Bottling plants and contract packers still stack much of their output by hand. They need a four-axis palletizing robot arm on its own pedestal. It comes with a head that picks five crown-cap bottles in a row and sets them in crates. On other shifts the same arm lifts crates and whole layers, so an operator must be able to change tools without a fitter. Whatever it carries has to stay level.

The buyer is a robot builder who sells to line integrators, about 400 a year. The builder has machining, sheet-metal, welding and assembly shops. It buys from forges, iron and light-metal foundries, plastics moulders, extruders, gear and spring makers, platers and electronics assemblers.

The builder's control cabinet is given: 620 × 530 × 600 mm over its fittings, 120 kg. It must stand within the robot's own floor area. Halls are damp and dusty, and have 3 × 400 V and plant air at 6 bar.

| Need | Target or limit |
|---|---|
| Payload at the flange, tooling included | 160 kg |
| Reach from the turning axis | at least 2,800 mm, all round (360°) |
| Speed of axes 1 / 2 / 3 / 4 | 130 / 130 / 135 / 300°/s |
| Tool rotation | at least ±240° |
| Repeatability | ±1 mm |
| Floor area | at most 1,400 × 1,250 mm |
| Mass, complete | at most 2,500 kg |
| Tool face | ISO 9409-1-125-6-M10 |
| Bottles | five, 26 mm crown necks, 55 mm pitch |
| Life | 30,000 h, two shifts a day |
| Surroundings | 0 to 45 °C, splashes |
| Safety | ISO 10218-1 |
| Factory cost without cabinet | at most €32,000 |

## Design

## Reach and what it weighs on the shoulder

The shoulder sits 390 mm ahead of the turning axis. The lower arm is 1,220 mm, the upper arm 1,300 mm and the wrist offset 250 mm. The controller stops the arms at 167° to each other, which leaves 2,504 mm from shoulder to wrist. Reach is 390 + 2,504 + 250 = 3,144 mm.

If linkages hold the tool level, each arm feels the payload only over its own length. That is 160 × 9.81 × 1.22 = 1,900 N m on axis 2 and 160 × 9.81 × 1.30 = 2,040 N m on axis 3. With the arms' own weight I estimate 7,000 and 2,900 N m.

## Choosing the layout

| Choice | Option | Verdict |
|---|---|---|
| Layout | Gantry | 2.8 m all round needs a 5.6 m frame; breaks the floor limit |
| | Drive at the elbow | 74 kg there adds 74 × 9.81 × 1.22 = 890 N m to axis 2 |
| | **Both arm drives at the shoulder, with parallelograms** | chosen |
| Balance of axis 2 | Counterweight 0.6 m behind the shoulder | 4,100 N m takes 700 kg; total about 2,720 kg, over the limit |
| | Larger drive | 7,000 N m against 4,400; loses the common motor |
| | **Coil springs in a can** | chosen, about 150 kg |
| Arm structure | Welded boxes | cutting, welding and straightening paid 400 times a year |
| | **Sand castings** | chosen; patterns are paid once, which serves the cost aim |

The cabinet stands between four legs, which also lift the shoulder to 1,640 mm. Height is needed because the bottle head hangs 960 mm below the flange.

## Linkages

The left drive turns a 590 mm crank. A link as long as the lower arm carries that motion to the upper arm's tail. With the arm stretched, the link crosses the crank at only 15°, so it pulls 2,900 / (0.59 × sin 15°) = 19 kN; I size for 21 kN in steady work. The drive's peak of 9,300 N m could make it 61 kN for a moment; pins, link and bearings must still be worked out for that, fatigue included. It is bowed, because a straight one would hit the shoulder hub.

A rear rod, a bell crank on the elbow and a front rod keep the wrist level. With the upper arm fully up, the front rod's lever shrinks to 560 × sin 19° = 182 mm. The payload's 392 N m then puts 2.2 kN in the rod.

## Springs against gravity

Two nested springs pull the elbow towards an anchor 260 mm above the shoulder. With the lower arm level they give 16 kN on a 254 mm lever: 4,100 N m. Axis 2 keeps 2,900 N m there, and about 3,500 N m at most elsewhere (estimate).

The balancer hangs outside the right ear of the lower arm and bends it. A toroidal roller bearing in the right of the elbow follows that ear; a spherical one on the left locates the arm.

## Drives

Axes 1 to 3 share one 30 N m, 4,000 rpm servo, for cost and spares. Axis 4 has an 8 N m one. Torque is motor × ratio × 0.8.

| Axis | Needs | Motor gives | Reducer allows |
|---|---|---|---|
| 1, 140:1 | to swing about 3,100 kg m² (estimate) | 3,360 N m | 3,100 N m |
| 2, 184:1 | 3,500 N m | 4,420 N m | 4,400 N m |
| 3, 171:1 | 2,900 N m | 4,100 N m | 3,700 N m |
| 4, 79:1 | to turn a 1.2 × 0.8 m layer, 28 kg m² | 507 N m | 490 N m |

Leaving out the drives' own inertia, axis 1's peak of 7,800 N m gives 2.5 rad/s², so full speed takes 0.9 s. Axis 4 needs 0.3 s at its rated torque.

Cycloidal reducers carry the links on their own main bearings. Axes 1 and 4 have hollow ones, with a spur stage ahead. Its 0.3 mm of tooth play on axis 1, divided by 35.6, is 0.15 mm at full reach.

## Turning all the way round

A fixed 40 mm post against a 40 mm striker at 290 mm radius would leave only 344°. So the striker pushes a swinging arm against one of two jaws, 2.4° past ±180°. The drive's peak leaves it whole: 34 kN, 25 mm beyond the jaw's edge, make 34,000 × 25 × 6 / (25 × 37²) = 149 MPa, and S355 yields at 345; in a crash at speed the arm folds and is replaced. Folding must still stop the turret, which brings ½ × 3,100 × 2.27² = 8.0 kJ at full speed, and the drive's spinning parts, which add to that. Before release, arm and jaws, and the striker and screws that take the same blow, have to be sized for both and crash-tested, which may make them heavier.

## Holding bottles, changing tools

Five stems at 55 mm pitch carry acetal sleeves with rubber liners. A bottle enters 55 mm, and air at 2 bar closes the liner on its neck. A bought ball-lock changer lets an operator swap heads.

## Materials and processes

| Pieces | Material | Process, and what it asks |
|---|---|---|
| Legs, pedestal top, seat ring, motor plates | cast iron | sand cast, milled; draft, 4 mm stock |
| Turret, arms, crank, link, rods, balancer eyes | ductile iron | sand cast, milled; core openings in the hollow arms |
| Wrist housing, bell crank, cable hood, battery box | aluminium A356 | sand cast; light where it loads the arm |
| Pins, shafts, balancer rod | 42CrMo4 | turned; seats ground, rod chromed |
| Gears | 16MnCr5 | hobbed, case-hardened, flanks ground by the gear maker |
| Tool flange, cable tubes | C45 | turned |
| Balancer can | S355 | turned ends, honed tube, welded head |
| Springs | spring steel | coiled, ground ends, shot-peened |
| Guide bush | phosphor bronze | turned |
| Floor plate, covers, brackets | S235; valve shelf and gripper cheeks 304 | laser cut, some folded |
| Gripper frame, changer adapter, caps | 6061-T6 | turned, milled or laser cut |
| Sleeves, bells, spring guide | acetal | turned |

Motors, reducers, bearings, seals, changer, rotary union and valves are bought.

## Cables and hoses

The loom rises through a 100 mm tube in axis 1. About 600 mm of it takes the twist: 180° / 0.6 m = 300° a metre. The wrist's lines follow the rear rod, pass the hollow left elbow shaft and run inside the upper arm. A rotary union with slip rings keeps axis 4 from twisting any line.

## Assembly and service

The pedestal is built up and lowered over the cabinet, then takes the turret. Lower arm and crank are held between the turret's cheeks while both reducers slide in from outside. Upper arm, link, wrist and rods follow.

The balancer is closed in a press. With the arm upright, two M10 screws jack its disc 7 mm so that it slips onto its pins. Reducers have grease nipples and outlet plugs; the pivots are packed for life.

## Check against the brief

| Target | Verdict |
|---|---|
| 160 kg | static sums hold on axes 2 and 3; load to be tested |
| Reach, all round | met: 3,144 mm, ±180° |
| Speeds | met at 4,000 rpm: 171, 130, 140 and 303°/s |
| Tool rotation | met: ±270° |
| ±1 mm | to be tested |
| Floor area, cabinet inside | met: 1,240 × 1,100 mm |
| Mass | met: 2,170 kg |
| Tool face | met: six M10 on a 125 mm circle, 80 mm pilot |
| Load stays level | met: each rod is as long as the arm it follows, and the levers at its ends are equal and parallel |
| Tool change by the operator | to be tested with the bought changer |
| Five bottles | pitch met; grip to be tested |
| 30,000 h | to be worked out from the duty cycle for reducers, bearings, springs and castings, and to be tested |
| 0 to 45 °C, splashes | to be tested |
| ISO 10218-1 | missed as drawn: axis 1's stop isn't sized for full speed, and axis 2's brake isn't sure to stop the arm if the springs break; the rest is to be assessed, as axis 4 has only controller limits |
| Supply | met by the units' ratings: 400 V, 6 bar |
| Cost | not costed, which needs suppliers' quotes before release; served by castings, coil springs and the common motor |

Weak spots, and what they ask for before release:
- The inner spring reaches 8 × 6,000 × 154 / (π × 16³) × 1.15 = 660 MPa and the outer nearly as much, so their life depends on the maker's peening. If they break, the arm must not drop: to stop it and not only hold it, axis 2's brake needs more than 7,000 / 184 = 38 N m at the motor, which may cost all three common motors a larger one.
- The castings have their least fatigue margin where the wrist housing's bridge meets its horn, and a crack there would drop the load. A sharp corner would help one to start, so a 10 mm blend runs over the bridge's top and both sides. The margin must still be worked out and tested. The horn is at least 40 mm thick behind the bridge, so first castings should be cut open there.
- The upper arm may hold small voids at the right elbow boss and the cover pad; first castings should be cut open.

The model doesn't have these changes yet: it still lacks a stronger brake on axis 2, and its axis 1 stop, from striker and screws to arm and jaws, is not yet sized for a crash at full speed.

design.py (build123d, millimetres) builds the pieces and their assembly, and ends with product, the parts list, where each made piece names the folder of its shop programs. Its other words: bodies: what moves as one, the first standing still; joins: how the copies of a body hold; joints: a tree, each at 0 in the pose drawn; stops: copies that meet at the end of a range; loops: pins that close a linkage; couples: gears, screws, belts and cables; followers: pushed along until they touch; springs: their two ends; order: each copy with the way it comes from, and how far; show: about six seconds of the product at work; stands: false if it is held, hung or bolted down; mounted: what a wall, door or bench holds; pushed: stays until it is moved on; yearly: how many are made in a year; spec: the ratings, loads, sizes and flows of such a product; drives: what moves each axis; tools: tool points with their payload; unit: two parts of one bought reducer or screw; harnesses: wires and cables with their ends, holds and runs, cut to length; tolerances: datums, sizes and fits that matter, by piece. Part 1 of 6:

FILE: design.py
"""Four-axis palletizing robot for 160 kg on its pedestal, with a five-bottle gripper."""
import math
from collections import defaultdict
from contextlib import contextmanager
from functools import cache
from typing import NamedTuple

from build123d import *


# ---------------------------------------------------------------- kinds of sizes
class Eye(NamedTuple):
    """A boss that an outline runs round. Plain corners of an outline are (x, y, corner radius)."""
    x: float
    y: float
    r: float


class Pivot(NamedTuple):
    """An overhung pivot: a matched pair of taper rollers between a seal and a locknut. The width is over the cones; each cup stands back from it."""
    bore: float
    outer: float
    width: float
    stand_back: float
    collar: float
    seal_d: float
    seal_w: float
    nut_d: float
    nut_w: float
    pitch: float
    cap_d: float = 0
    cap_circle: float = 0

    @property
    def seal(self):
        return self.collar, self.seal_d, self.seal_w


class Barrel(NamedTuple):
    """A sealed self-aligning roller bearing between a shoulder and a locknut; crown is the radius across its outer raceway."""
    bore: float
    outer: float
    width: float
    crown: float
    collar: float
    nut_d: float
    nut_w: float
    pitch: float


class Pin(NamedTuple):
    """The pin of a pivot: a shank centres it and eight screws hold its flange. Heights count from the flange's top."""
    pivot: Pivot
    flange_d: float
    flange_t: float
    shank: float
    circle: float
    screw: tuple  # size, length


class Taper(NamedTuple):
    """A single taper roller bearing, from its data sheet."""
    bore: float
    outer: float
    width: float
    cone_w: float
    cup_w: float
    corner: float
    roller_d: float
    rollers: int
    cup_angle: float
    roller_angle: float
    apex: float
    reach: float


class Reducer(NamedTuple):
    """A two-stage cycloidal reducer. Heights count from its output face."""
    carrier_d: float
    body_d: float
    flange_d: float
    flange: tuple
    length: float
    nose: float
    seal_w: float
    layers: tuple  # output flange, spur gears, each cycloid disc
    sun_d: float
    centre_d: float
    shaft_circle: float
    shaft_d: float
    post_circle: float
    post_w: float
    post_angles: tuple
    post_screw: float
    case_circle: float
    case_angles: tuple
    case_screw: float
    ratio: float


class Motor(NamedTuple):
    """A flange servo motor with brake and encoder. Heights count from its flange face."""
    square: float
    flange: float
    pilot: float
    circle: float
    screw: float
    shaft_d: float
    shaft: float
    key: tuple  # DIN 6885: width, height, length
    body: float
    cover: float
    cap_d: float
    length: float
    stator: tuple  # diameter, from, to
    rotor_d: float
    bearing: tuple  # bore, outer, width
    brake: tuple  # diameter, from, to


class Gear(NamedTuple):
    module: float
    teeth: int
    width: float


class Clip(NamedTuple):
    """A cushioned clamp round a bundle, on one M6 screw."""
    bore: float
    foot: tuple
    normal: tuple
    along: tuple

    @property
    def seat(self):
        return Plane(self.foot, x_dir=self.along, z_dir=self.normal)


def polar(length, angle):
    """A point of the arm's plane, as (x, z)."""
    return length * math.cos(math.radians(angle)), length * math.sin(math.radians(angle))


def evenly(count, start=0):
    return tuple(start + 360 * k / count for k in range(count))


# ---------------------------------------------------------------- axes and links
SHOULDER_X, SHOULDER_Z = 390, 1640
LOWER_ARM, UPPER_ARM, WRIST_OFFSET = 1220, 1300, 250
CRANK, CRANK_LEAD = 590, -2  # crank and tail, and their angle to the upper arm's line
REAR_LEVER, REAR_ANGLE = 580, 151
FRONT_LEVER, FRONT_ANGLE = 560, 29
ANCHOR_Z = 260  # balancer anchor above the shoulder
PEDESTAL_TURN, LEAN, PITCH, TOOL_TURN = -30, -22.5, -6.5, -37
TURRET_RANGE, LEAN_RANGE, PITCH_RANGE, TOOL_RANGE = 180, (-44, 100), (-126, 10), 270
TAIL_PIN = polar(CRANK, 180 + CRANK_LEAD)
REAR_PIN = polar(REAR_LEVER, REAR_ANGLE)
FRONT_PIN = polar(FRONT_LEVER, FRONT_ANGLE)
BRACKET_PIN = (SHOULDER_X + REAR_PIN[0], REAR_PIN[1])

# ---------------------------------------------------------------- shop allowances and standard parts
DRAFT, STOCK, CORE_PRINT, PAD_RISE = 1.2, 4, 30, 6
BLEND, SMALL_BLEND = 6, 2.5
SEAL_GRIP, SLIDE = 0.3, 0.02  # the rubber skin of a shaft seal; the g6 shank of a pivot pin
SHIM_T, WRIST_SHIM = 1, (70, 90)  # DIN 988, picked in steps of 0.05 to preload the taper rollers
LEAD_IN, SLIP, PRESS, BEARING_FIT = 0.8, 0.04, 0.05, 0.03
THREAD_PITCH = {3: 0.5, 4: 0.7, 5: 0.8, 6: 1, 8: 1.25, 10: 1.5, 12: 1.75, 16: 2, 20: 2.5, 24: 3}
CLEARANCE = {3: 3.4, 4: 4.5, 5: 5.5, 6: 6.6, 8: 9, 10: 11, 12: 13.5, 16: 17.5, 20: 22}  # ISO 273
HEAD_D = {3: 5.5, 4: 7, 5: 8.5, 6: 10, 8: 13, 10: 16, 12: 18, 16: 24, 20: 30}  # ISO 4762
COUNTERBORE = {4: 8, 6: 11, 8: 14, 10: 17}
KEY_AF = {3: 2.5, 4: 3, 5: 4, 6: 5, 8: 6, 10: 8, 12: 10, 16: 14, 20: 17}
SUNK_HEAD = 2.24  # ISO 10642: head over thread diameter
DOWEL_D, DOWEL_L = 10, 20  # ISO 2338
DIAMOND_LAND, DIAMOND_WAIST, DIAMOND_GRIP, DIAMOND_PLAY = 3, 8, 0.025, 0.01  # a diamond pin of that size: its r6 shank can't turn in an H7 hole, and its head is g6
PAD_D, PAD_H, PAD_STUD, PAD_BOSS = 48, 20, 14, 28  # rubber stop pads, M10
PLUG_L, PLUG_SINK, GREASE_WAY, OUTLET_DEPTH = 8, 2, 8, 18  # DIN 906 plugs M10x1, and the drilled ways behind them
MARK_D, MARK_DEPTH = 4, 3  # drilled witness marks, which face each other with an axis at zero

# ---------------------------------------------------------------- pivots
ROD_PIVOT = Pivot(30, 55, 56, 4, 38, 50, 7, 45, 7, 1.5, 86, 71)  # 32006, KM6
LINK_PIVOT = Pivot(40, 68, 64, 4.5, 48, 62, 8, 58, 9, 1.5, 108, 90)  # 32008, KM8
BELL_PIVOT = Pivot(60, 95, 64, 5.5, 70, 85, 8, 80, 11, 2)  # 32012, KM12
BALANCER_PIVOT = Pivot(35, 62, 52, 4, 45, 58, 7, 52, 8, 1.5)  # 32007, KM7
PIVOT_GAP, PIVOT_LIP, CAP_T, CAP_RIM = 5, 3, 5, 3.5
CUP_LEDGE = 1.5  # what bears on a cup's narrow face, clear of the cage
PIN_SHANK_D, SPIGOT_SHANK, SHOULDER_R = 35, 42, 1
ROD_PIN = Pin(ROD_PIVOT, 82, 11, 26, 66, (6, 20))  # 3 kN
LINK_PIN = Pin(LINK_PIVOT, 100, 16, 38, 76, (10, 25))  # 21 kN with the arm stretched; the flange stays shut to 90 kN
BALANCER_PIN = Pin(BALANCER_PIVOT, 92, 22, 26, 72, (8, 30))  # 19 kN; the flange stays shut to 40 kN
ROD_EYE, LINK_EYE, BALANCER_EYE = (PIVOT_LIP + p.seal_w + p.width + p.nut_w + 2 for p in (ROD_PIVOT, LINK_PIVOT, BALANCER_PIVOT))

# ---------------------------------------------------------------- drives
REDUCER_1 = Reducer(330, 400, 480, (35, 87), 95, 10, 6, (33, 10, 13), 144, 148, 230, 30, 240, 34, (-21, -7, 7, 21), 16,
                    442, (-22.5, -7.5, 7.5, 22.5, 60, 90, 135, 150, 165, 180, 195, 210, 276), 16, 35.6)
REDUCER_2 = Reducer(290, 316, 394, (100, 124), 130, 16, 7, (47, 14, 18), 38, 60, 160, 34, 216, 30, (-15, 0, 15), 16, 345, evenly(24), 12, 184)
REDUCER_3 = Reducer(245, 274, 345, (85, 109), 115, 12, 7, (41, 12, 16), 36, 60, 132, 28, 182, 28, (-17, 0, 17), 16, 304, evenly(16), 12, 171)
REDUCER_4 = Reducer(160, 184, 236, (8, 68), 74, 8, 5, (25, 8, 10), 66, 68, 108, 14, 122, 20, (-10, 10), 10, 210, tuple(a for a in evenly(12) if a % 180 != 90), 8, 32.5)
CASE_FLOAT = 0.4  # the case of reducer 3 finds the line of reducer 2 in its cheek before it is screwed tight
CASE_OUTLET_ANGLE, CARRIER_OUTLET_ANGLE = 105, 240  # where the old grease leaves the hollow reducers, and the others
LARGE_MOTOR = Motor(174, 18, 114.3, 200, 12, 35, 70, (10, 8, 50), 236, 16, 92, 286, (156, 34, 160), 92, (40, 80, 18), (148, 196, 232))
WRIST_MOTOR = Motor(130, 14, 110, 145, 8, 24, 46, (8, 7, 32), 146, 4, 88, 184, (116, 28, 92), 66, (30, 55, 13), (103, 120, 143))
MOTOR_PILOT, KEY_GRIP = 5, 0.02
TURRET_GEAR, TURRET_PINION = Gear(3, 118, 24), Gear(3, 30, 28)
WRIST_GEAR, WRIST_PINION = Gear(2, 78, 16), Gear(2, 32, 18)
BACKLASH, GEAR_GRIP, PINION_WEB = 0.15, 6, 12

# ---------------------------------------------------------------- pedestal (z from the floor; a leg's x is radial)
FLOOR_PLATE, FLOOR_T = (1240, 1100), 25
FLOOR_ANCHORS = [(sx * 575, sy * 505) for sx in (-1, 0, 1) for sy in (-1, 0, 1) if sx or sy]  # for M20 resin anchors
EARTH_AT, EARTH_LUG = (-240, -340), 0.8
LEG_H, LEG_W, LEG_WALL, LEG_EDGE = 1075, 156, 13, 24
LEG_ANGLES = (40, 140, 220, 320)
LEG = [(495, 0, 0), (660, 0, 0), (660, 790, 300), (560, LEG_H + STOCK, 45), (285, LEG_H + STOCK, 0), (285, 1025, 30), (480, 800, 420)]
LEG_ROOM = [(509, 34, 12), (646, 34, 12), (646, 788, 286), (563, 1029, 20), (330, 1029, 10), (494, 806, 430)]
LEG_WINDOW_Z, LEG_WINDOW_D = 520, 60  # core holes
FOOT_T, FOOT_SEAT, FOOT = 28, 31, [(470, -95, 30), (560, -150, 50), (672, -130, 40), (672, 130, 40), (560, 150, 50), (470, 95, 30)]
FOOT_SCREWS = [(590, -114), (590, 114)]
LEG_SCREWS = [(335, -34), (335, 34), (480, -34), (480, 34)]
LEG_DOWELS = [(312, 0), (503, 0)]
TOP_T, TOP_PARTING = 75, 60
TOP = [(sx * x, sy * y, 25) for sx, sy, order in ((1, 1, 1), (-1, 1, -1), (-1, -1, 1), (1, -1, -1)) for x, y in [(447, 284), (357, 391)][::order]]
TOP_POCKETS = [[(172, -62, 20), (420, -250, 16), (420, 250, 16), (172, 62, 20)], [(85, 150, 20), (305, 364, 16), (-305, 364, 16), (-85, 150, 20)]]
RIB_POCKETS = [(235, 130, 72), (408, 94, 72)]  # radius, length and width, in the ribs to the legs
TOP_POCKET_DEPTH, TOP_HOLE_D = 54, 170
STOP_SEAT, STOP_SEAT_X, STOP_SEAT_RIM = (70, 144, 60), -375, 8  # a steel block on a pad of the pedestal
STOP_SEAT_SCREWS, STOP_SEAT_DOWELS, STOP_DOWEL = (44, 116), [(0, -42), (0, 42)], (16, 40)  # four M16 from below, and ISO 2338
STOP_DOWEL_POSITION = 0.02  # both dowels are round, to share the stop's force, so their holes are held to this zone
# The striker of axis 1 lays a swing stop flat against a jaw of that block, 2.4 degrees past either end of the range
# The drive's 34 kN leave all of them whole; in a crash at speed the swing stop folds, and is renewed.
SWING_X, SWING_STOP, SWING_T, SWING_SLOT, SWING_RANGE = -385, [Eye(0, 0, 24), Eye(110, 0, 14)], 25, 52, 29.3
SWING_SCREW, SWING_SCREW_HEAD, SWING_SCREW_THREAD, SWING_PLAY = (25, 60), (36, 16), (20, 27), 0.5  # ISO 7379
MASTERING_AT = polar(260, 137)  # a 10 mm pin drops through the turret's deck into the pedestal with axis 1 at zero
TOP_EYEBOLT = (498, 0)  # M20 over each leg, by which the whole robot is lifted
SEAT_RING_D, SEAT_RING_H, SEAT_RING_FLOOR = 436, 53, 20
SEAT_DOWEL_CIRCLE = 370
CABLE_TUBE_D, CABLE_TUBE_BORE, CABLE_TUBE_L, CABLE_TUBE_FLANGE, CABLE_TUBE_CIRCLE = 110, 100, 198, (144, 8), 128
TUBE_O_RING, TUBE_GLAND = 109, (114.8, 4)

# ---------------------------------------------------------------- turret (z from the shoulder axis)
TURRET_BOTTOM, TURRET_DECK = -358, -325
TURRET_BASE = [(305, -60, 30), (305, 60, 30), (262, 120, 30), (262, 226, 20), (190, 262, 30), (-175, 262, 30), Eye(0, 0, 255), Eye(-90, -203, 100), (45, -262, 60), (120, -226, 100), (262, -226, 20), (262, -120, 30)]
CHEEK_FACE, RIGHT_CHEEK_IN, LEFT_CHEEK_IN, MOTOR_FACE = 222, -116, 126, 270
RIGHT_BARREL_R, LEFT_BARREL_R = 210, 188
RIGHT_CHEEK = [(38, -350, 10), (262, -350, 10), Eye(SHOULDER_X, 0, RIGHT_BARREL_R), (135, -50, 200), (38, -215, 40)]
RIGHT_RECESS = [(72, -316, 14), (262, -316, 14), (385, -222, 14), (235, -180, 190), (172, -48, 16), (72, -215, 20)]
LEFT_CHEEK = [(150, -350, 10), (262, -350, 10), Eye(SHOULDER_X, 0, LEFT_BARREL_R), (200, -70, 100), (150, -200, 60)]
LEFT_RECESS = [(186, -316, 12), (255, -316, 14), (385, -202, 12), (280, -170, 120), (222, -100, 12), (186, -200, 20)]
RECESS_DEPTH = 55
ANCHOR_LUG, ANCHOR_Y = [(300, 170, 10), (480, 170, 10), Eye(SHOULDER_X, ANCHOR_Z, 52)], (-CHEEK_FACE - BALANCER_PIN.flange_t, -190)
BEAM, BEAM_Y = [(-135, 62, 12), (SHOULDER_X - 60, 62, 12), (SHOULDER_X - 60, 176, 12), (-135, 176, 12)], (178, 218)
BRACKET, BRACKET_Y = [(-150, 40, 30), (45, 70, 30), (45, 165, 20), Eye(*BRACKET_PIN, 62)], (196, 250)
BRACKET_RIB = [(-120, 150, 6), (45, 120, 8), (45, 168, 8), (-120, 168, 6)]
POST, POST_Y = [(-168, -345, 10), (-50, -345, 10), (-62, 80, 10), (-135, 80, 10), (-135, -200, 200)], (200, 255)
STOP_BLOCK, STOP_BLOCK_Y = [(92, -62, 10), (176, -62, 10), (176, 58, 10), (92, 108, 10)], (-212, -56)
STOP_SLOT, STOP_BLOCK_SCREWS = [Eye(143, -30, 14), Eye(120, 58, 14)], [(108, 4), (116, -35)]
NOSE, NOSE_Y = [(240, -345, 10), (300, -350, 10), (470, -292, 10), (412, -220, 10), (240, -260, 40)], (-125, 62)
NOSE_POCKET, STOP_POCKET = [(262, -322, 14), (325, -322, 14), (425, -284, 14), (392, -246, 14), (262, -276, 14)], [(112, -42, 12), (156, -42, 12), (156, 36, 12), (112, 52, 12)]
TURRET_PADS = [((141, -88, 79), 59), ((441, -62, -256), 39), ((441, 16, -256), 39)]  # seat and the way it faces
TURRET_MOTOR_ANGLE, TURRET_MOTOR_Z, MOTOR_NECK_R, MOTOR_PAD_T = 246, -208, 82, 22
TURRET_MOTOR = polar(TURRET_GEAR.module * (TURRET_GEAR.teeth + TURRET_PINION.teeth) / 2, TURRET_MOTOR_ANGLE)
DOME = [(0, -340), (203, -340), (203, -312), (190, -300), (122, -298), (104, -272), (0, -272)]
GEAR_ROOM_D, GEAR_ROOM_TOP, PINION_WELL_D, PINION_WELL_FLOOR = 378, -313, 106, -351
TURRET_GEAR_Z, TURRET_BEARING, TURRET_BEARING_Z, TURRET_SEAL = -342, (140, 175, 18), -313, (110, 130, 12)  # 61828
PLATE_2_D, PLATE_3_D, PLATE_RIM, PLATE_STEP, PLATE_PAD = 372, 332, 16, 27, 196
STOP_DOG, STOP_DOG_T, STOP_DOG_SCREWS = [(255, -66, 8), (420, -30, 8), (420, 30, 8), (255, 66, 8)], 20, [(276, -42), (276, 42)]
STRIKER_X, STRIKER_D, STRIKER_L = 290, 40, 68
TURRET_EYEBOLTS = [(120, sum(BEAM_Y) / 2, BEAM[2][1]), (SHOULDER_X, -156, RIGHT_BARREL_R)]  # M16

# ---------------------------------------------------------------- lower arm (x from shoulder to elbow, z to the rear)
FOOT_R, EAR_R, LOWER_WALL, ARM_EDGE = 184, 100, 12, 14
LOWER_SIDE = [Eye(0, 0, FOOT_R), (190, -160, 500), (770, -157, 900), Eye(LOWER_ARM, 0, EAR_R), (750, 48, 900), (200, 48, 24)]
LOWER_RIGHT, LOWER_LEFT, FORK_LEFT = -108, 88, 188
LOWER_PLAN = [(-300, LOWER_RIGHT, 0), (1400, LOWER_RIGHT, 0), (1400, FORK_LEFT, 0), (975, FORK_LEFT, 160), (745, LOWER_LEFT, 260), (-300, LOWER_LEFT, 0)]
LOWER_ROOM = [(150, -146, 16), (770, -144, 880), (1062, -106, 16), (1062, -10, 30), (985, 58, 16), (750, 35, 900), (290, 35, 30), (150, -118, 16)]
HEEL_ROOM = [(156, -118, 16), (296, -118, 16), (296, 35, 12), (180, 35, 12)]
LUG_ROOM = [(182, 10, 12), (298, 10, 12), (278, 96, 12), (182, 72, 12)]
TOE_ROOM = [(100, -190, 12), (131, -214, 12), (180, -122, 12), (125, -122, 12)]
FORK_GAP, FORK_Y = [(1082, -200, 0), (1380, -200, 0), (1380, 160, 0), (1040, 160, 0), (1040, 55, 30), (1082, 0, 60)], (-66, 146)
EAR_FACES, EAR_BOSS_R = (-112, 192), 84
CRANK_ROOM, CRANK_ROOM_Y = [(-240, -195, 0), (-50, -195, 0), (-50, -158, 5), Eye(0, 0, 160), (168, -62, 20), (330, 104, 20), (330, 240, 0), (-240, 240, 0)], 22
FOOT_ROOM_R, FOOT_FLOOR, FOOT_BOSS_R = 158, -62, 74
FRONT_LUG = [(60, -150, 10), (84, -203, 12), (137, -245, 12), (185, -150, 10)]
REAR_LUG, REAR_LUG_Y = [(170, 30, 9), (310, 30, 9), (290, 118, 10), (170, 88, 9)], (LOWER_RIGHT + 3, -1)  # it lands flat on the turret's pad just past the range; the crank passes on its left
CLAMP_BOSS = [(330, 30, 7), (368, 30, 7), (366, 62, 7), (332, 62, 7)]
CLAMP_HOLES = [(349, y, CLAMP_BOSS[2][1]) for y in (-68, -10, 48)]  # M10; they take the eyebolts too
EAR_LUGS = [(1110, -86, 28, 99), (1212, -86, 56, 107), (1120, 166, 50, 97)]  # x, y, length and top
EAR_LUG_HOLES = [(x + way * (length / 2 - 14), y, top) for x, y, length, top in EAR_LUGS for way in ((-1, 1) if length > 28 else (0,))]
LOWER_HOLE_D, LOWER_HOLE_Y, FRONT_HOLES, REAR_HOLES = 92, -8, (304, 525, 746), (480, 715)
LOWER_PADS, PAD_LAND = [((891, 28, 76), 90), ((990, 28, 78), 90)], 76
# The upper arm folds onto these buffers at 21 degrees to the lower arm; squeezed by half they stop it at 17
LOWER_BUFFERS, BUFFER_H = [((924, -7, -162), -81), ((924, 98, -164), -81)], 45
STEADY_BEARING, STEADY_FLOAT = (60, 110, 22), 1.5  # 6212 between crank and lower arm, and the room behind its sliding outer ring

# ---------------------------------------------------------------- crank and curved link
CRANK_HUB_R, CRANK_HUB_Y, CRANK_TIP_Y = 148, (28, 119), (-50, 1)
CRANK_SIDE = [Eye(-CRANK, 0, 60), (-370, -140, 260), Eye(0, 0, CRANK_HUB_R), (-215, 5, 130), (-365, -20, 160)]
CRANK_PLAN = [(-700, CRANK_TIP_Y[0], 0), (-440, CRANK_TIP_Y[0], 150), (-250, CRANK_HUB_Y[0], 150), (200, CRANK_HUB_Y[0], 0), (200, CRANK_HUB_Y[1], 0), (-175, CRANK_HUB_Y[1], 100), (-490, CRANK_TIP_Y[1], 100), (-700, CRANK_TIP_Y[1], 0)]
CRANK_PANEL, CRANK_WEB = [(-350, -114, 16), (-100, -122, 14), (-150, -40, 100), (-140, 32, 12), (-205, -16, 100), (-350, -42, 16)], 28
CRANK_DISH_R, CRANK_DISH_FLOOR, CRANK_BOSS_R, CRANK_WELL = 122, 78, 44, (30, 35)
LINK_FACE = 14  # the flanges of the link's pins on crank and tail
LINK_Y, LINK_EYE_R, LINK_RECESS = (21, 79), 60, 18
LINK_SIDE = [Eye(0, 0, 57), (225, 72, 200), (LOWER_ARM - 225, 72, 200), Eye(LOWER_ARM, 0, 57), (LOWER_ARM - 235, 212, 260), (235, 212, 260)]
LINK_PANEL = [(132, 30, 12), (222, 87, 215), (588, 87, 16), (588, 197, 16), (239, 197, 245), (92, 108, 12)]

# ---------------------------------------------------------------- upper arm (x from elbow to wrist)
ARM_Y, HUB_R, NOSE_R, UPPER_WALL, UPPER_PARTING = 40, 88, 64, 9, -11
HUB_Y, FOREARM_Y, TAIL_Y = (-62, 142), (-24, 104), (-42, 1)
UPPER_SIDE = [Eye(*TAIL_PIN, 57), (-430, 42, 120), (-190, 52, 80), Eye(0, 0, HUB_R), (100, 140, 110), (1090, -66, 300), Eye(UPPER_ARM, 0, NOSE_R), (1090, 62, 300), (215, 297, 700), (-225, 297, 260), (-440, 148, 400)]
UPPER_PLAN = [(-700, TAIL_Y[0], 0), (-430, TAIL_Y[0], 600), (-180, -60, 600), (170, -60, 600), (560, FOREARM_Y[0], 900), (1400, FOREARM_Y[0], 0), (1400, FOREARM_Y[1], 0), (560, FOREARM_Y[1], 900), (170, 140, 600), (-150, 140, 200), (-480, TAIL_Y[1], 150), (-700, TAIL_Y[1], 0)]
UPPER_ROOM_X = (-380, 1190)
UNDER_HOLES, OVER_HOLES, ARM_HOLE = [(450, 67), (730, 9), (1005, -48)], [(775, 147), (1005, 85)], (92, 48)
HUB_HOLE_AT, HUB_HOLE, ROOF_HOLE_X = (-132, -10), (110, 70), 60
WINDOW_AT, WINDOW, COVER, COVER_SCREWS, COVER_T = (-6, 192), (130, 100), (194, 164), (168, 138), 3
NOSE_SLOT, NOSE_SLOT_Y = [(1170, -48, 12), (1400, -48, 0), (1400, 120, 0), (1205, 120, 0), (1205, 48, 8), (1170, 48, 8)], (4, 76)
GATE_PAD, GATE_PAD_D = (370, 125, 170), 42
WRIST_LUG, TAIL_LUG = [(1150, 56, 5), (1200, 56, 5), (1186, 84, 5)], [(-400, 52, 5), (-365, 18, 6), (-290, 52, 5)]
WRIST_LUG_HOLES = [(1214, y, NOSE_R) for y in (-6, 86)]
# The balancer bends the right ear out by 0.3 mm and 9 minutes of arc: a toroidal roller bearing follows it, and a spherical one on the left locates the arm
ELBOW_BEARINGS = Barrel(65, 100, 35, 110, 74, 85, 12, 2), Barrel(60, 110, 34, 49, 70, 80, 11, 2)  # C 4013 with KM13, BS2-2212 with KM12
ELBOW_BOSS_R, ELBOW_BOSS_L, ELBOW_SHOULDER_D = 74, 47, 93
RETAINER_D, RETAINER_T, RETAINER_CIRCLE = 142, 6, 125  # the ring that clamps each outer ring
STUB_FLANGE_D, STUB_FLANGE_T, STUB_CIRCLE, STUB_PILOT, STUB_BORE = 164, 12, 132, 80, 46
JACKING_ANGLES = (22.5, 202.5)  # M10 threads that draw an elbow shaft out

# ---------------------------------------------------------------- bell crank and levelling rods
BELL_Y, BELL_PARTING, BELL_HUB_R = (198, 320), 247.5, 108
BELL_REAR_FACE, BELL_FRONT_FACE = 250, 245
BELL_REAR = [Eye(0, 0, 102), (-140, 190, 300), Eye(*REAR_PIN, 62)]
BELL_FRONT = [Eye(0, 0, 100), Eye(*FRONT_PIN, 66)]
BELL_WEB = [(-190, 190, 12), (0, 0, 12), (190, 165, 12), (0, 150, 300)]
BELL_PANELS = (124, 470, 68, 48)  # from, to, half widths
BELL_EYE_RECESS = 48, 26  # radius and depth; a cap shuts the bore of the front pin in it
BELL_RECESS_D, BELL_RECESS_Y, BELL_BOSS_R, BELL_ROOM_Y = 176, 219, 61, 292
BELL_OUTER_SEAL = (55, 85, 8)
HOOD_FLANGE_R, HOOD_FLANGE_T, HOOD_R, HOOD_H, HOOD_L, HOOD_WALL, HOOD_ANGLE, HOOD_CIRCLE = 104, 8, 58, 92, 135, 5, 128, 180
ROD_EYE_R, ROD_DEPTH, ROD_GROOVE, ROD_RIB_X, ROD_RIB_W = 45, 47, (27, 8), 150, 16
REAR_ROD_Y, FRONT_ROD_Y = (259, 295), (211, 239)

# ---------------------------------------------------------------- wrist (from the wrist pivot)
WRIST_BOSS_R, RIGHT_BOSS_Y, LEFT_BOSS_Y = 76, (-126, -32), (112, 228)
WRIST_BOTTOM, WRIST_DECK, WRIST_DRUM_R = -80, -36, 120
HORN_Y, HORN_FACE, HORN_RECESS = (142, 200), 205, 18
HORN = [Eye(0, 0, 70), (60, WRIST_BOTTOM, 40), (365, WRIST_BOTTOM, 20), Eye(*FRONT_PIN, 68), (105, 58, 90)]
HORN_PANEL = [(92, -62, 12), (352, -62, 14), (484, 196, 12), (412, 236, 12), (110, 36, 20), (92, 36, 8)]
HORN_INNER_PANEL = [(92, -24, 12), (371, -24, 14), *HORN_PANEL[2:]]  # it leaves the horn solid behind the bridge
HORN_WINDOWS = [[(150, 45, 9), (300, 45, 14), (300, 148, 14)], [(325, 165, 8), (455, 165, 8), (468, 192, 8), (412, 222, 12)], [(372, 10, 6), (445, 150, 8), (385, 150, 8)]]
HORN_RIBS = [(165, -66, 20), (245, -66, 30), (340, -66, 158)]  # x, from, to
WRIST_RIB, WRIST_RIB_Y = [Eye(0, 0, 70), (60, WRIST_BOTTOM, 40), (215, WRIST_BOTTOM, 10), (215, -12, 10), (115, -22, 70)], (-112, -44)
WRIST_RIB_PANEL = [(84, -68, 8), (180, -68, 8), (180, -32, 8), (84, -26, 8)]
WRIST_BRIDGE, WRIST_BLEND = [(130, WRIST_BOTTOM - 20, 8), (355, WRIST_BOTTOM - 20, 8), (355, -40, 8), (130, -40, 8)], 10  # the horn's outline trims it below
WRIST_MOTOR_Y = -WRIST_GEAR.module * (WRIST_GEAR.teeth + WRIST_PINION.teeth) / 2
WRIST_NECK_R, WRIST_PAD_T, WRIST_CROWN_R, WRIST_CROWN = 60, 20, 56, -20
WRIST_ROOM_D, WRIST_ROOM_TOP, WRIST_WELL_D, WRIST_WELL_FLOOR = 170, -47, 78, -75
WRIST_GEAR_Z, WRIST_GEAR_BEARING, WRIST_TUBE_SEAL = -67, (65, 85, 10), (50, 65, 8)  # 61813
WRIST_BEARING, WRIST_SEAL = Taper(50, 90, 21.75, 20, 17, 1.5, 9.4, 20, 16, 14.12, -128, 143.47), (60, 90, 8)  # 30210
WRIST_CAP_D, WRIST_CAP_T, WRIST_CAP_SPIGOT, WRIST_CAP_CIRCLE = 150, 6, 14, 122

# ---------------------------------------------------------------- balancer (along the can from the elbow; the rod from the anchor)
BALANCER_Y = ANCHOR_Y[0] - PIVOT_GAP - BALANCER_EYE / 2
BALANCER_EYE_R, BALANCER_EYE_END, BALANCER_CAP_D, BALANCER_THREAD = 44, 72, 68, (24, 27)  # M24
CAN_D, CAN_BORE, CAN_TOP, CAN_BOTTOM, CAN_PLATE_T, CAN_SPIGOT, CAN_NECK_D = 260, 230.5, 86, 864, 18, 6, 104  # the bore is honed from 230
CAN_TUBE_L, CAN_SCREW_CIRCLE, CAN_SCREWS = CAN_BOTTOM - CAN_TOP - 2 * CAN_PLATE_T, 245, 12
ROD_D, ROD_SHOULDER, ROD_END = 36, 788, 843
DISC_D, DISC_T, SPRING_STEP, DISC_VENT_CIRCLE = 228, 14, 8, 90
BAND_D, BAND_W, BAND_T = CAN_BORE - 0.3, 5.6, 2.5  # the disc's guide band in its ISO 10766 groove
CAN_EYEBOLT_CIRCLE, JACK_PLUG = 190, (10, 16)  # two M10 through the head take eyebolts, or the screws that jack the disc; set screws shut them
ROD_SOCKET, ROD_FLATS = (12, 12), (30, 7)  # across flats and length: a key holds the rod against its nut, a thin spanner against its eye
OUTER_SPRING, INNER_SPRING = (222, 22, 11, 800), (170, 16, 14.5, 830)  # outside, wire, active coils, free length; the outer is wound right-hand, the inner left-hand
SPRING_PLAY, SPRING_GUIDE_BORE, SPRING_GUIDE_SEAT, SPRING_GUIDE_L, SPRING_GUIDE_CIRCLE = 1, 100, 104, 305, 120  # the can guides the outer spring, and a greased tube on its foot the inner
# The spring maker grinds their ends, shot-peens and presets them for a stress range of 480 MPa
SET_SCREW, SET_SCREW_Z = (10, 25), 56  # locks each eye on its stud
EYE_SCREWS, EYE_SIDE_HOLE_Z = [(-14, 50), (14, 50)], 14
BUSH_D, BUSH_L, BUSH_FLANGE = 50, 90, (76, 16)
BUSH_PLAY, BUSH_WIPER, BUSH_GREASE_ROOM = 0.14, (36, 46, 5), (40, 6)  # press fit and chrome leave 0.07 of the play

# ---------------------------------------------------------------- electrics
CABINET, CABINET_RAIL = (600, 470, 570), (570, 40, 30)
CABINET_SOCKETS = [(-160, 330), (-60, 330), (-245, 330)]  # plugs for power, signals, and wrist motor with brakes: x and z
BATTERY_BOX_AT, BATTERY_BOX, BATTERY_BOX_WALL, BATTERY_BOX_SCREWS = (48, -258), (290, 108, 56), 6, [(-118, 0), (118, 0)]
LID_T, LID_SCREWS = 3, [(x, y) for x in (-137, -46, 46, 137) for y in (-46, 46)]
GASKET_T, GASKET_W, GASKET_SQUEEZE, SEAL_WASHER = 2, 14, 0.4, (6.7, 11, 1)  # the lid's gasket, and the bonded seals under the box's screws
BATTERY_CABLE_D = 5.9
HOLDER, HOLDER_X, HOLDER_SCREWS, CELL = (144, 74, 25), 34, [(-35, 0), (35, 0)], (34.2, 61.5)  # four IEC R20 cells
CELL_PLAY = 0.15
BOARD, BOARD_X, BOARD_SCREWS, BOARD_T, STANDOFF = (60, 60), -76, (50, 50), 1.6, 8
SHELF_Z, SHELF_T, SHELF_Y, SHELF_X, SHELF_SLOPE, SHELF_RUN = 304, 4, (-88, 112), (-36, 215), 15, 440
SHELF_SCREWS, RAMP_SCREWS = [(-16, 0), (-16, 80), (128, -32), (128, 100)], [(x, y) for x in (55, 400) for y in (10, 70)]
JUNCTION_BOX, JUNCTION_X, VALVE_BOX, VALVE_BOX_AT, BOX_TAB = (140, 96, 88), 80, (255, 165, 100), (215, -2), (12, 2)
REGULATOR = 98, 44, 34  # length, body and knob

# ---------------------------------------------------------------- flange and gripper (z from the wrist pivot)
WRIST_OUTPUT_Z = WRIST_BOTTOM - REDUCER_4.flange[1]
FLANGE_Z, FLANGE_D, FLANGE_RIM_D, FLANGE_RECESS = -165, 160, 172, 5
FLANGE_CIRCLE, FLANGE_PILOT, FLANGE_ANGLES, FLANGE_DOWEL = 125, (80, 8), evenly(6, 30), 120  # ISO 9409-1-125-6-M10
WRIST_TUBE_D, WRIST_TUBE_BORE, WRIST_TUBE_TOP = 50, 36, -14
TUBE_SPIGOT, TUBE_HUB_L, TUBE_HUB_CIRCLE = (44, 8), 22, 55  # the tube's hub is screwed to the flange's back
TUBE_HUB_O_RING, TUBE_HUB_GROOVE = 62, (63.2, 15, 19)  # it seals in the reducer's carrier: root diameter, from, to
# A rotary union with slip rings stands on the tube, so that no hose or wire twists with axis 4
UNION_D, UNION_H, UNION_FOOT, UNION_SCREWS = 64, 95, (112, 66, 10), [(-49, 0), (49, 0)]
UNION_SHAFT, UNION_PIN, UNION_PIN_CIRCLE = (35, 12), (3, 6), 43  # its rotor: diameter and reach of the shaft in the tube, and of the two pins that drive it
ADAPTER_H, ADAPTER_SLOT = 50, (34, 40)
CHANGER_D, MASTER_H, TOOL_PLATE_H, CHANGER_CIRCLE, CHANGER_ANGLES = 150, 53, 54, 92, evenly(4, 45)
AIR_MODULE, SIGNAL_MODULE, AIR_MODULE_ANGLE, SIGNAL_MODULE_ANGLE = (34, 104, 52), (66, 56, 40), -82, 25
AIR_MODULE_SCREWS, AIR_MODULE_SINK = [(0, -17), (0, 17)], (11, 9)
LOCK_R, LOCK_RACE, LOCK_BALLS, LOCK_BALL_R, LOCK_BALL_Z, LOCK_CATCH = 28, 8, 6, 5, 10.8, 0.8  # the changer's ball lock
ALIGN_PIN, ALIGN_CIRCLE, ALIGN_ANGLES = (14, 18), 112, (150, 330)  # its alignment pins, which carry the torque
MASTER_MODULE_H = 28
POST_D, POST_H, POST_FLANGE, POST_CIRCLE = 58, 123, (114, 18), 38
TOP_PLATE, TOP_PLATE_T, PORTS, PORT_HOLE_D = (480, 150), 12, [(-72, 0), (72, 0)], 18
SWITCH_D, SWITCH_H, FITTING_H = 18, 36, 20
SENSOR_BOX, SENSOR_BOX_AT = (104, 38, 54), (-162, 53)
FRAME_W, FRAME_H, FRAME_D, CHEEK_T, UPRIGHT_W = 330, 261, 85, 4, 30
FRAME_NOTCH, FRAME_SLOT, FRAME_SLOT_Z = (176, 140), (140, 52), -196
MANIFOLD_Z, MANIFOLD_H, GALLERY_D, GUIDE_H = -99, 48, 14, 20
GALLERY_Z = 6  # above the manifold's middle
GUIDE_Z, GUIDE_SCREWS, FRAME_SCREW_Z = (-155, GUIDE_H / 2 - FRAME_H), (-126, 0, 126), -60
BOTTLES, BOTTLE_PITCH = 5, 55
STEM_D, STEM_BORE, STEM_L, STEM_THREAD = 22, 8, 356, (16, 1.5, 19)
STEM_FOOT = 35  # the thread in the acetal sleeve
SLEEVE_D, SLEEVE_L, SLEEVE_BORE, SLEEVE_THREAD, BELL_L, NECK_D = 52, 113, 39, (46, 1.5, 12), 76, 32
# A bottle enters 55 mm, and would seat on its shoulder at 60; the liner closes on its neck from 22 to 72 mm above the mouth
LINER_L, LINER_T, LINER_ROOM, LINER_LIFT, SKIRT_D = 52, 2, 62, 20, 43.9
BELL_NOTCH = 16  # four V-notches let the mouth down between the ribs of a crate
ANCHOR_D, ANCHOR_HEAD, ANCHOR_STUD_L, ANCHOR_PORT = 19, (29, 5), 11, 5  # holds the liner's crown against the air

# ---------------------------------------------------------------- what carries the cables
CLIP_W, CLIP_BAND, CLIP_LEG, CLIP_FOOT = 16, 2.5, 6, 2
HANGER_X, HANGER_W, HANGER_T, HANGER_RUNS, HANGER_FOLDS, HANGER_SCREWS = 179, 70, 6, (78, 134, 210), (60, 30), [(22, -18), (22, 18)]
STAY, STAY_T, STAY_SCREWS = [(50, -262, 8), (88, -262, 8), (88, -52, 8), (-50, -52, 8), (-50, -95, 8), (10, -120, 20), (10, -185, 8), (50, -195, 8)], 5, [(69, -246), (69, -214)]
ROD_CLIP_X, ROD_COVER_L, ROD_COVER_T, ROD_COVER_Y, ROD_COVER_SCREWS, ROD_COVER_LAP = 230, 690, 1.5, (275, 320), 600, 7
GROMMET, GROMMET_X, GROMMET_Z = (14, 13), -62, -39  # length and bore
# Each clip on its link: bore, foot of its screw, the way the screw comes out, the way the bundle runs
CLIPS = {"hanger": Clip(38, (HANGER_RUNS[2] - 18, 27.5, 0), (0, 0, -1), (1, 0, 0)),
         "stay": Clip(25, (-35, RIGHT_CHEEK_IN + STAY_T, -70), (0, 1, 0), (0, 0, 1)),
         "stay right": Clip(16, (45, RIGHT_CHEEK_IN, -78), (0, -1, 0), (0, 0, -1)),
         "stay left": Clip(20, (53, RIGHT_CHEEK_IN + STAY_T, -105), (0, 1, 0), (0, 0, 1)),
         "cheek": Clip(20, (144, 180, -210), (-1, 0, 0), (0, -1, 0)),
         "post": Clip(23, (-112, POST_Y[1] - 3, -20), (0, 1, 0), (0, 0, 1)),
         "rod foot": Clip(23, (ROD_CLIP_X, REAR_ROD_Y[1], -12), (0, 1, 0), (-1, 0, 0)),
         "rod head": Clip(23, (LOWER_ARM - ROD_CLIP_X, REAR_ROD_Y[1], -12), (0, 1, 0), (-1, 0, 0)),
         "bell crank": Clip(23, (-232, 300, 175), (0, 1, 0), (-4, 0, 3)),
         "elbow": Clip(16, (-35, 80, 170), (0, -1, 0), (-3, 0, -4)),
         "arm floor": Clip(10, (798, 32, 16), (0, 0, 1), (1, 0, 0)),
         "arm wall": Clip(13, (930, 10, 55), (0, 1, 0), (1, 0, 0)),
         "union": Clip(13, (160, 22, WRIST_DECK), (0, 0, 1), (1, 0, 0)),
         "wrist": Clip(10, (190, 72, WRIST_DECK), (0, 0, 1), (1, 0, 0)),
         "loop start": Clip(23, (160, -62, 262), (0, -1, 0), (0, 0, -1)),
         "loop end": Clip(23, (385, -44, 205), (0, -1, 0), (4, 0, -1)),
         "shelf end": Clip(23, (590, -27, 148), (0, -1, 0), (8, 0, -1))}


# ================================================================ modelling
RIGHT, LEFT, UP, DOWN = (0, -1, 0), (0, 1, 0), (0, 0, 1), (0, 0, -1)
ON_PLANE = (Align.CENTER, Align.CENTER, Align.MIN)


def side(y):
    return Plane.XZ.offset(-y)


def level(z):
    return Plane.XY.offset(z)


def seat(x, y, z, normal=UP):
    """A face at that point, looking along normal."""
    return Plane((x, y, z), x_dir=(1, 0, 0) if abs(normal[0]) < 1e-9 else (0, 1, 0), z_dir=normal)


def slanted(point, angle):
    """A face whose normal lies in the arm's plane."""
    x, z = polar(1, angle)
    return seat(*point, (round(x, 9), 0, round(z, 9)))


def swung(plane, angle):
    """A face turned about the z axis."""
    return Plane(Rot(0, 0, angle) * plane.location)


def spots(plane, points):
    return [plane.shift_origin(plane.from_local_coords(point)) for point in points]


def circle(plane, diameter, angles):
    return spots(plane, [polar(diameter / 2, angle) for angle in angles])


def grid(length, width):
    return [(sx * length / 2, sy * width / 2) for sx, sy in ((1, 1), (-1, 1), (-1, -1), (1, -1))]


def oblong(length, width, radius, x=0, y=0):
    return [(x + u, y + v, radius) for u, v in grid(length, width)]


def bends(corners, inset=0):
    """An outline, counter-clockwise, as its bends: (start, middle, end, radius); the radius of a hollow bend is negative."""
    count = len(corners)
    centres = [Vector(c[0], c[1]) for c in corners]
    radii = [c.r if isinstance(c, Eye) else 0 for c in corners]
    headings = []
    for k in range(count):
        run = centres[(k + 1) % count] - centres[k]
        headings.append(math.atan2(run.Y, run.X) - math.asin((radii[(k + 1) % count] - radii[k]) / run.length))
    result = []
    for k, corner in enumerate(corners):
        turn = (headings[k] - headings[k - 1]) % math.tau
        centre, radius = centres[k], corner[2]
        if not isinstance(corner, Eye):
            turn -= math.tau * (turn > math.pi)
            radius = max(radius, inset) if turn > 0 else min(-radius, inset)
        outward = [Vector(math.sin(a), -math.cos(a)) for a in (headings[k - 1] + turn * f for f in (0, 0.5, 1))]
        if not isinstance(corner, Eye):
            centre -= outward[1] * (radius / math.cos(turn / 2))
        result.append((*(centre + way * (radius - inset) for way in outward), radius - inset))
    return result


def outline(corners, inset=0):
    """The closed line of straights and arcs through corners and round eyes."""
    if isinstance(corners, Eye):
        return Wire.make_circle(corners.r - inset, Plane((corners.x, corners.y, 0)))
    arcs, edges = bends(corners, inset), []
    for (start, middle, end, radius), following in zip(arcs, arcs[1:] + arcs[:1]):
        if radius:
            edges.append(Edge.make_three_point_arc(start, middle, end))
        edges.append(Edge.make_line(end, following[0]))
    return Wire(edges)


def prism(corners, start, end, on=side, inset=0):
    """An outline extruded from one plane to another."""
    return Solid.extrude(on(start) * Face(outline(corners, inset)), on(end).origin - on(start).origin)


def drafted(corners, start, end, widest=None, edge=0, on=side, inset=0, draft=DRAFT):
    """The same with draft from its widest plane (start, if left out), and with the edges of its narrow ends rounded."""
    widest = start if widest is None else widest
    heights = sorted({start, widest, end})
    slope = math.tan(math.radians(draft))
    solid = Solid.make_loft([on(h) * outline(corners, inset + abs(h - widest) * slope) for h in heights], ruled=True)
    rims = [on(h) for h in (start, end) if h != widest]
    edges = [e for e in solid.edges() for rim in rims if abs(rim.to_local_coords(e @ 0.5).Z) < 1e-4]
    return solid.fillet(edge, edges) if edge else solid


def recess(corners, face, depth, edge=4, on=side):
    """A cast pocket in a face; the sign of depth says which way it sinks."""
    return drafted(corners, face - math.copysign(1, depth), face + depth, edge=edge, on=on, draft=2 * DRAFT)


def sculpted(profile, plan, parting, edge, inset=0):
    """A limb with one outline from the side and another from above, its long edges rounded."""
    reach = [corner[1] for corner in plan]
    flank = drafted(profile, min(reach) - 1, max(reach) + 1, parting, inset=inset)
    solid = (flank & prism(plan, -500, 500, level, inset)).solid()
    cheeks = [f for f in solid.faces() if abs(f.normal_at().Y) > 0.5]
    rim = [e for f in cheeks for e in f.edges()]
    return solid.fillet(edge, [e for e in rim if sum(e.is_same(other) for other in rim) == 1])


def half_section(profile):
    """The (radius, height) points of a turned profile; a third figure cuts that corner off, by a chamfer or, if negative, by a radius."""
    points = []
    for k, (r, z, *broken) in enumerate(profile):
        here = Vector(r, z)
        ways = [(Vector(*other[:2]) - here).normalized() for other in (profile[k - 1], profile[(k + 1) % len(profile)])] if broken else []
        points += [tuple(here + way * abs(broken[0]))[:2] for way in ways] or [(r, z)]
    return points


def rounded_corners(profile):
    return [point for point in profile if len(point) == 3 and point[2] < 0]


def section(profile):
    rounded = rounded_corners(profile)
    face = Face(Wire.make_polygon(half_section([point[:2] if point in rounded else point for point in profile])))
    for r, z, size in rounded:
        face = face.fillet_2d(-size, [face.vertices().sort_by_distance((r, z))[0]])
    return Plane.XZ * face


def turned(profile, at=Plane.XY):
    return at * Solid.revolve(section(profile), 360, Axis.Z)


def rod(at, diameter, start, end):
    """A cylinder along the normal of a face."""
    return Solid.make_cylinder(diameter / 2, abs(end - start), at.offset(min(start, end)))

def slot_through(at, size, reach):
    """An oval opening through a wall."""
    length, width = size
    return prism([Eye((width - length) / 2, 0, width / 2), Eye((length - width) / 2, 0, width / 2)], -reach, reach, at.offset)


# ---------------------------------------------------------------- machined features
class Facing(NamedTuple):
    """A round face: all that stands up to rise above it is milled off."""
    at: Plane
    d: float
    inner: float = 0
    rise: float = STOCK

    def solids(self):
        return [turned([(self.inner / 2, 0), (self.d / 2, 0), (self.d / 2, self.rise + 1), (self.inner / 2, self.rise + 1)], self.at)]


class Flat(NamedTuple):
    """An oblong face, milled the same way with a cutter of that diameter."""
    at: Plane
    length: float
    width: float
    cutter: float = 20
    rise: float = STOCK

    def solids(self):
        return [prism(oblong(self.length, self.width, self.cutter / 2), 0, self.rise + 1, self.at.offset)]


class Track(NamedTuple):
    """One straight pass of a cutter through a face: an end mill, or a pointed one with that angle."""
    at: Plane
    start: tuple
    end: tuple
    cutter: float
    depth: float
    point: float = 0

    def solids(self):
        if not self.point:
            return [prism([Eye(*end, self.cutter / 2) for end in (self.start, self.end)], -self.depth, 1, self.at.offset)]
        start, run = Vector(self.start), Vector(self.end) - Vector(self.start)
        half = run.normalized().cross(Vector(UP)) * self.depth * math.tan(math.radians(self.point / 2))
        return [self.at * Solid.extrude(Face(Wire.make_polygon([start - half, start + half, start - Vector(0, 0, self.depth)])), run)]


class Bore(NamedTuple):
    """A bore with a lead-in, opened from a cored hole of diameter core, or from the solid."""
    at: Plane
    d: float
    depth: float
    core: float = 0
    lead: float = LEAD_IN

    def solids(self):
        r = self.d / 2
        mouth = [(r, -self.lead), (r + self.lead, 0)] if self.lead else [(r, 0)]
        return [turned([(0, -self.depth), (r, -self.depth), *mouth, (0, 0)], self.at)]


class Holes(NamedTuple):
    """Drilled holes: tapped over the length thread, reamed, or with a counterbore (diameter, depth) or a countersink (diameter,)."""
    at: list
    d: float
    depth: float
    thread: float = 0
    reamed: bool = False
    sink: tuple = ()
    fine: float = 0
    point: float = 140

    @property
    def pitch(self):
        return self.fine or THREAD_PITCH[self.d]

    @property
    def drill(self):
        return round(self.d - self.pitch + 0.01, 1) if self.thread else self.d - 0.15 * self.reamed

    def solids(self):
        r, pilot = self.d / 2, self.drill / 2
        wall = [(0, -self.depth - pilot / math.tan(math.radians(self.point / 2))), (pilot, -self.depth)]
        wall += [(pilot, -self.thread), (r, -self.thread)] if self.thread else [(r, -self.depth)] * self.reamed
        if len(self.sink) == 2:
            wall += [(r, -self.sink[1]), (self.sink[0] / 2, -self.sink[1]), (self.sink[0] / 2, 0)]
        else:
            wall += [(r, r - self.sink[0] / 2), (self.sink[0] / 2, 0)] if self.sink else [(r, 0)]
        hole = turned([*wall, (0, 0)])
        return [at * hole for at in self.at]


class BackFacing(NamedTuple):
    """Spot faces at the far end of through holes, depth below their mouths."""
    at: list
    hole: float
    d: float
    depth: float
    rise: float = 6

    def solids(self):
        return [rod(at, self.d, -self.depth - self.rise, -self.depth) for at in self.at]


def tapped(at, size, thread, fine=0):
    return Holes(at, size, thread + 3 * (fine or THREAD_PITCH[size]), thread, fine=fine)


def dowel_holes(at, diameter=DOWEL_D, length=DOWEL_L, point=140):
    return Holes(at, diameter, length / 2 + 2, reamed=True, point=point)


def marks(*at):
    return Holes(at, MARK_D, MARK_DEPTH, point=118)


def plug_hole(at, depth):
    return Holes([at], 10, depth, PLUG_L + PLUG_SINK + 2, fine=1, point=118)


def clip_holes(*names):
    return tapped([CLIPS[name].seat for name in names], 6, 9)


def clip_boss(name, root):
    """A cast boss across the arm, from y = root to a clip's foot."""
    x, y, z = CLIPS[name].foot
    return drafted(Eye(x, z, 14), root, y, edge=2)


def cuts(features):
    return [solid for feature in features for solid in feature.solids()]


def cored(x, z, diameter, start, end, parting):
    """The core of a bore across the arm, with its stock and its two prints."""
    return drafted(Eye(x, z, diameter / 2 - STOCK), start - CORE_PRINT, end + CORE_PRINT, parting)


def pin_screws(at, pin):
    return circle(at, pin.circle, evenly(8, 22.5))


def pin_seat(at, pin, through, spot_face=0):
    """The face, bore and threads that take a pivot pin; at is the top of its flange."""
    face, (size, length) = at.offset(-pin.flange_t), pin.screw
    return [Facing(face, spot_face or pin.flange_d + 4, rise=min(pin.flange_t, 10)), Bore(face, PIN_SHANK_D, through), tapped(pin_screws(face, pin), size, length + size + 3 - pin.flange_t)]


def bearing_seat(at, pivot, length):
    """The stepped bore of an eye for cups, cage and seal, and the lip behind them."""
    lip, seal, core = length - PIVOT_LIP, pivot.seal_w + 1, pivot.collar - 2
    cups = lip - seal - pivot.stand_back
    return [Bore(at, pivot.outer - BEARING_FIT, cups, core), Bore(at.offset(-cups), pivot.outer - 2 * CUP_LEDGE, pivot.stand_back, core, 0),
            Bore(at.offset(seal - lip), pivot.seal_d, seal, core, 0), Bore(at.offset(-lip), pivot.seal_d - 3, PIVOT_LIP + 0.5, core, 0)]


def cap_screws(at, pivot):
    return circle(at, pivot.cap_circle, evenly(4, 45))


def cast_eye(at, pivot, length, radius):
    return [Facing(at, 2 * radius + 6, pivot.collar - 4), *bearing_seat(at, pivot, length), tapped(cap_screws(at, pivot), 4, 10)]


# ================================================================ pedestal
LEG_TOP, LEG_SOLE = level(LEG_H), seat(0, 0, 0, DOWN)
LEG_CUTS = [Flat(seat(570, 0, 0, DOWN), 300, 301, 80), Flat(seat(425, 0, LEG_H), 380, 170, 80), *(Flat(seat(x, 1.2 * y, FOOT_SEAT), 140, 90, 80) for x, y in FOOT_SCREWS),
            Holes(spots(LEG_SOLE, FOOT_SCREWS), 24, FOOT_SEAT + 1), tapped(spots(LEG_TOP, LEG_SCREWS), 20, 30), dowel_holes(spots(LEG_TOP, LEG_DOWELS))]


@cache
def leg_body():
    with BuildPart() as leg:
        add(drafted(LEG, -LEG_W / 2, LEG_W / 2, 0))
        flanks = leg.faces().filter_by(Axis.Y).edges().filter_by(lambda e: 10 < (e @ 0.5).Z < LEG_H + 2 or (e @ 0.5).X > 400 and (e @ 0.5).Z > 10)
        fillet(flanks, LEG_EDGE)
        add(drafted(oblong(400, FOOT_T + STOCK, 0, 570, (FOOT_T - STOCK) / 2), -160, 160, 0) & prism(FOOT, -10, 50, level))
        fillet(leg.edges(Select.NEW), BLEND)
        add(drafted(oblong(48, 2 * (FOOT_SEAT + STOCK - 20), 6, FOOT_SCREWS[0][0], 20), -136, 136, 0))
    return leg.part


@cache
def leg_room():
    with BuildPart() as room:
        add(drafted(LEG_ROOM, LEG_WALL - LEG_W / 2, LEG_W / 2 - LEG_WALL, 0, 8))
        add([rod(seat(578, 0, 0), LEG_WINDOW_D + 20, -60, 50), rod(seat(408, 0, LEG_H), LEG_WINDOW_D, -60, 60), rod(seat(490, 0, LEG_WINDOW_Z, (1, 0, 0)), LEG_WINDOW_D, -60, 40)])
    return room.part


def make_leg():
    with BuildPart() as leg:
        add(leg_body())
        add(leg_room(), mode=Mode.SUBTRACT)
        add(cuts(LEG_CUTS), mode=Mode.SUBTRACT)
    return leg.part


def on_legs(plane, points):
    """Where points of the four legs lie on a face of the pedestal's top."""
    return spots(plane, [Vector(point).rotate(Axis.Z, angle) for angle in LEG_ANGLES for point in points])


def post_angles(reducer):
    return [post + angle for post in evenly(3, 60) for angle in reducer.post_angles]


def post_screws(at, reducer):
    return circle(at, reducer.post_circle, post_angles(reducer))


UNDERSIDE = seat(0, 0, 0, DOWN)
STOP_PAD, STOP_PAD_BELOW, STOP_PAD_SIZE = seat(STOP_SEAT_X, 0, TOP_T), seat(STOP_SEAT_X, 0, 0, DOWN), [size + 2 * STOP_SEAT_RIM for size in STOP_SEAT[:2]]
SWING_SEAT, SWING_FLOOR = seat(SWING_X, 0, TOP_T), STOP_SEAT[2] - SWING_T - SWING_PLAY
TOP_CUTS = [Flat(UNDERSIDE, 990, 800, 40), Holes(post_screws(UNDERSIDE, REDUCER_1), CLEARANCE[16], TOP_T + STOCK + 1), dowel_holes(on_legs(UNDERSIDE, LEG_DOWELS)),
            tapped(spots(UNDERSIDE, [(HANGER_X - x, y) for x, y in HANGER_SCREWS]), 8, 18),
            Facing(level(TOP_T), SEAT_RING_D + 20, TOP_HOLE_D - 20), dowel_holes(circle(level(TOP_T), SEAT_DOWEL_CIRCLE, (0, 180))),
            Holes(on_legs(level(TOP_T), LEG_SCREWS), CLEARANCE[20], TOP_T + 1, sink=(33, 21)),
            Flat(STOP_PAD, *(size + 10 for size in STOP_PAD_SIZE)), Holes(spots(STOP_PAD_BELOW, grid(*STOP_SEAT_SCREWS)), CLEARANCE[16], TOP_T + 1),
            dowel_holes(spots(STOP_PAD, STOP_SEAT_DOWELS), *STOP_DOWEL, point=118), tapped([SWING_SEAT], SWING_SCREW_THREAD[0], SWING_SCREW_THREAD[1] + 4),
            tapped(on_legs(level(TOP_T - 2), [TOP_EYEBOLT]), 20, 32), dowel_holes([seat(*MASTERING_AT, TOP_T - 2)])]


@cache
def pedestal_top_body():
    with BuildPart() as top:
        add([drafted(TOP, PAD_RISE, TOP_T - 2, TOP_PARTING, 5, level), drafted(TOP, PAD_RISE, -STOCK, on=level, inset=7)])
        add(drafted(Eye(0, 0, SEAT_RING_D / 2 + 4), TOP_T - 10, TOP_T + STOCK, on=level))
        add(drafted(oblong(*STOP_PAD_SIZE, 10, STOP_SEAT_X), TOP_T - 10, TOP_T + STOCK, on=level))
        add(turned([(0, -STOCK - 1), (TOP_HOLE_D / 2, -STOCK - 1), (TOP_HOLE_D / 2 - 3, TOP_PARTING), (TOP_HOLE_D / 2, TOP_T + STOCK + 1), (0, TOP_T + STOCK + 1)]), mode=Mode.SUBTRACT)
        pockets = [recess(pocket, -STOCK, TOP_POCKET_DEPTH, 10, level) for pocket in TOP_POCKETS]
        add([pocket.rotate(Axis.Z, angle) for pocket in pockets for angle in (0, 180)], mode=Mode.SUBTRACT)
        pockets = [recess(oblong(length, width, 16, radius), -STOCK, TOP_POCKET_DEPTH, 10, level) for radius, length, width in RIB_POCKETS]
        add([pocket.rotate(Axis.Z, angle) for pocket in pockets for angle in LEG_ANGLES], mode=Mode.SUBTRACT)
        add(drafted(oblong(STOP_PAD_SIZE[0] + 20, STOP_PAD_SIZE[1], 12, STOP_SEAT_X - 10), TOP_PARTING, -STOCK, on=level, draft=2 * DRAFT))
    return top.part


def make_pedestal_top():
    with BuildPart() as top:
        add(pedestal_top_body())
        add(cuts(TOP_CUTS), mode=Mode.SUBTRACT)
    return top.part


def stop_jaw(way):
    """The cut that leaves a jaw along the swing stop's flank, at that end of its swing."""
    (_, _, hub), (length, _, tip), cutter = *SWING_STOP, 20
    flank = SWING_RANGE - math.degrees(math.asin((hub - tip) / length))
    line = [tuple(Vector(x, way * (hub - cutter / 2)).rotate(Axis.Z, way * flank))[:2] for x in (STOP_SEAT[0], 0)]
    return Track(seat(SWING_X - STOP_SEAT_X, 0, STOP_SEAT[2]), *line, cutter, STOP_SEAT[2] - SWING_FLOOR)


STOP_SEAT_CUTS = [tapped(spots(UNDERSIDE, grid(*STOP_SEAT_SCREWS)), 16, 28), dowel_holes(spots(UNDERSIDE, STOP_SEAT_DOWELS), *STOP_DOWEL),
                  Holes([seat(SWING_X - STOP_SEAT_X, 0, 0, DOWN)], SWING_SCREW[0], SWING_FLOOR + 2, reamed=True),
                  Flat(level(SWING_FLOOR), STOP_SEAT[0] + 44, SWING_SLOT, rise=STOP_SEAT[2] - SWING_FLOOR), stop_jaw(1), stop_jaw(-1)]


def make_stop_seat():
    with BuildPart() as block:
        Box(*STOP_SEAT, align=ON_PLANE)
        add(cuts(STOP_SEAT_CUTS), mode=Mode.SUBTRACT)
    return block.part


SEAT_RING_STEP = SEAT_RING_FLOOR + REDUCER_1.nose - 3
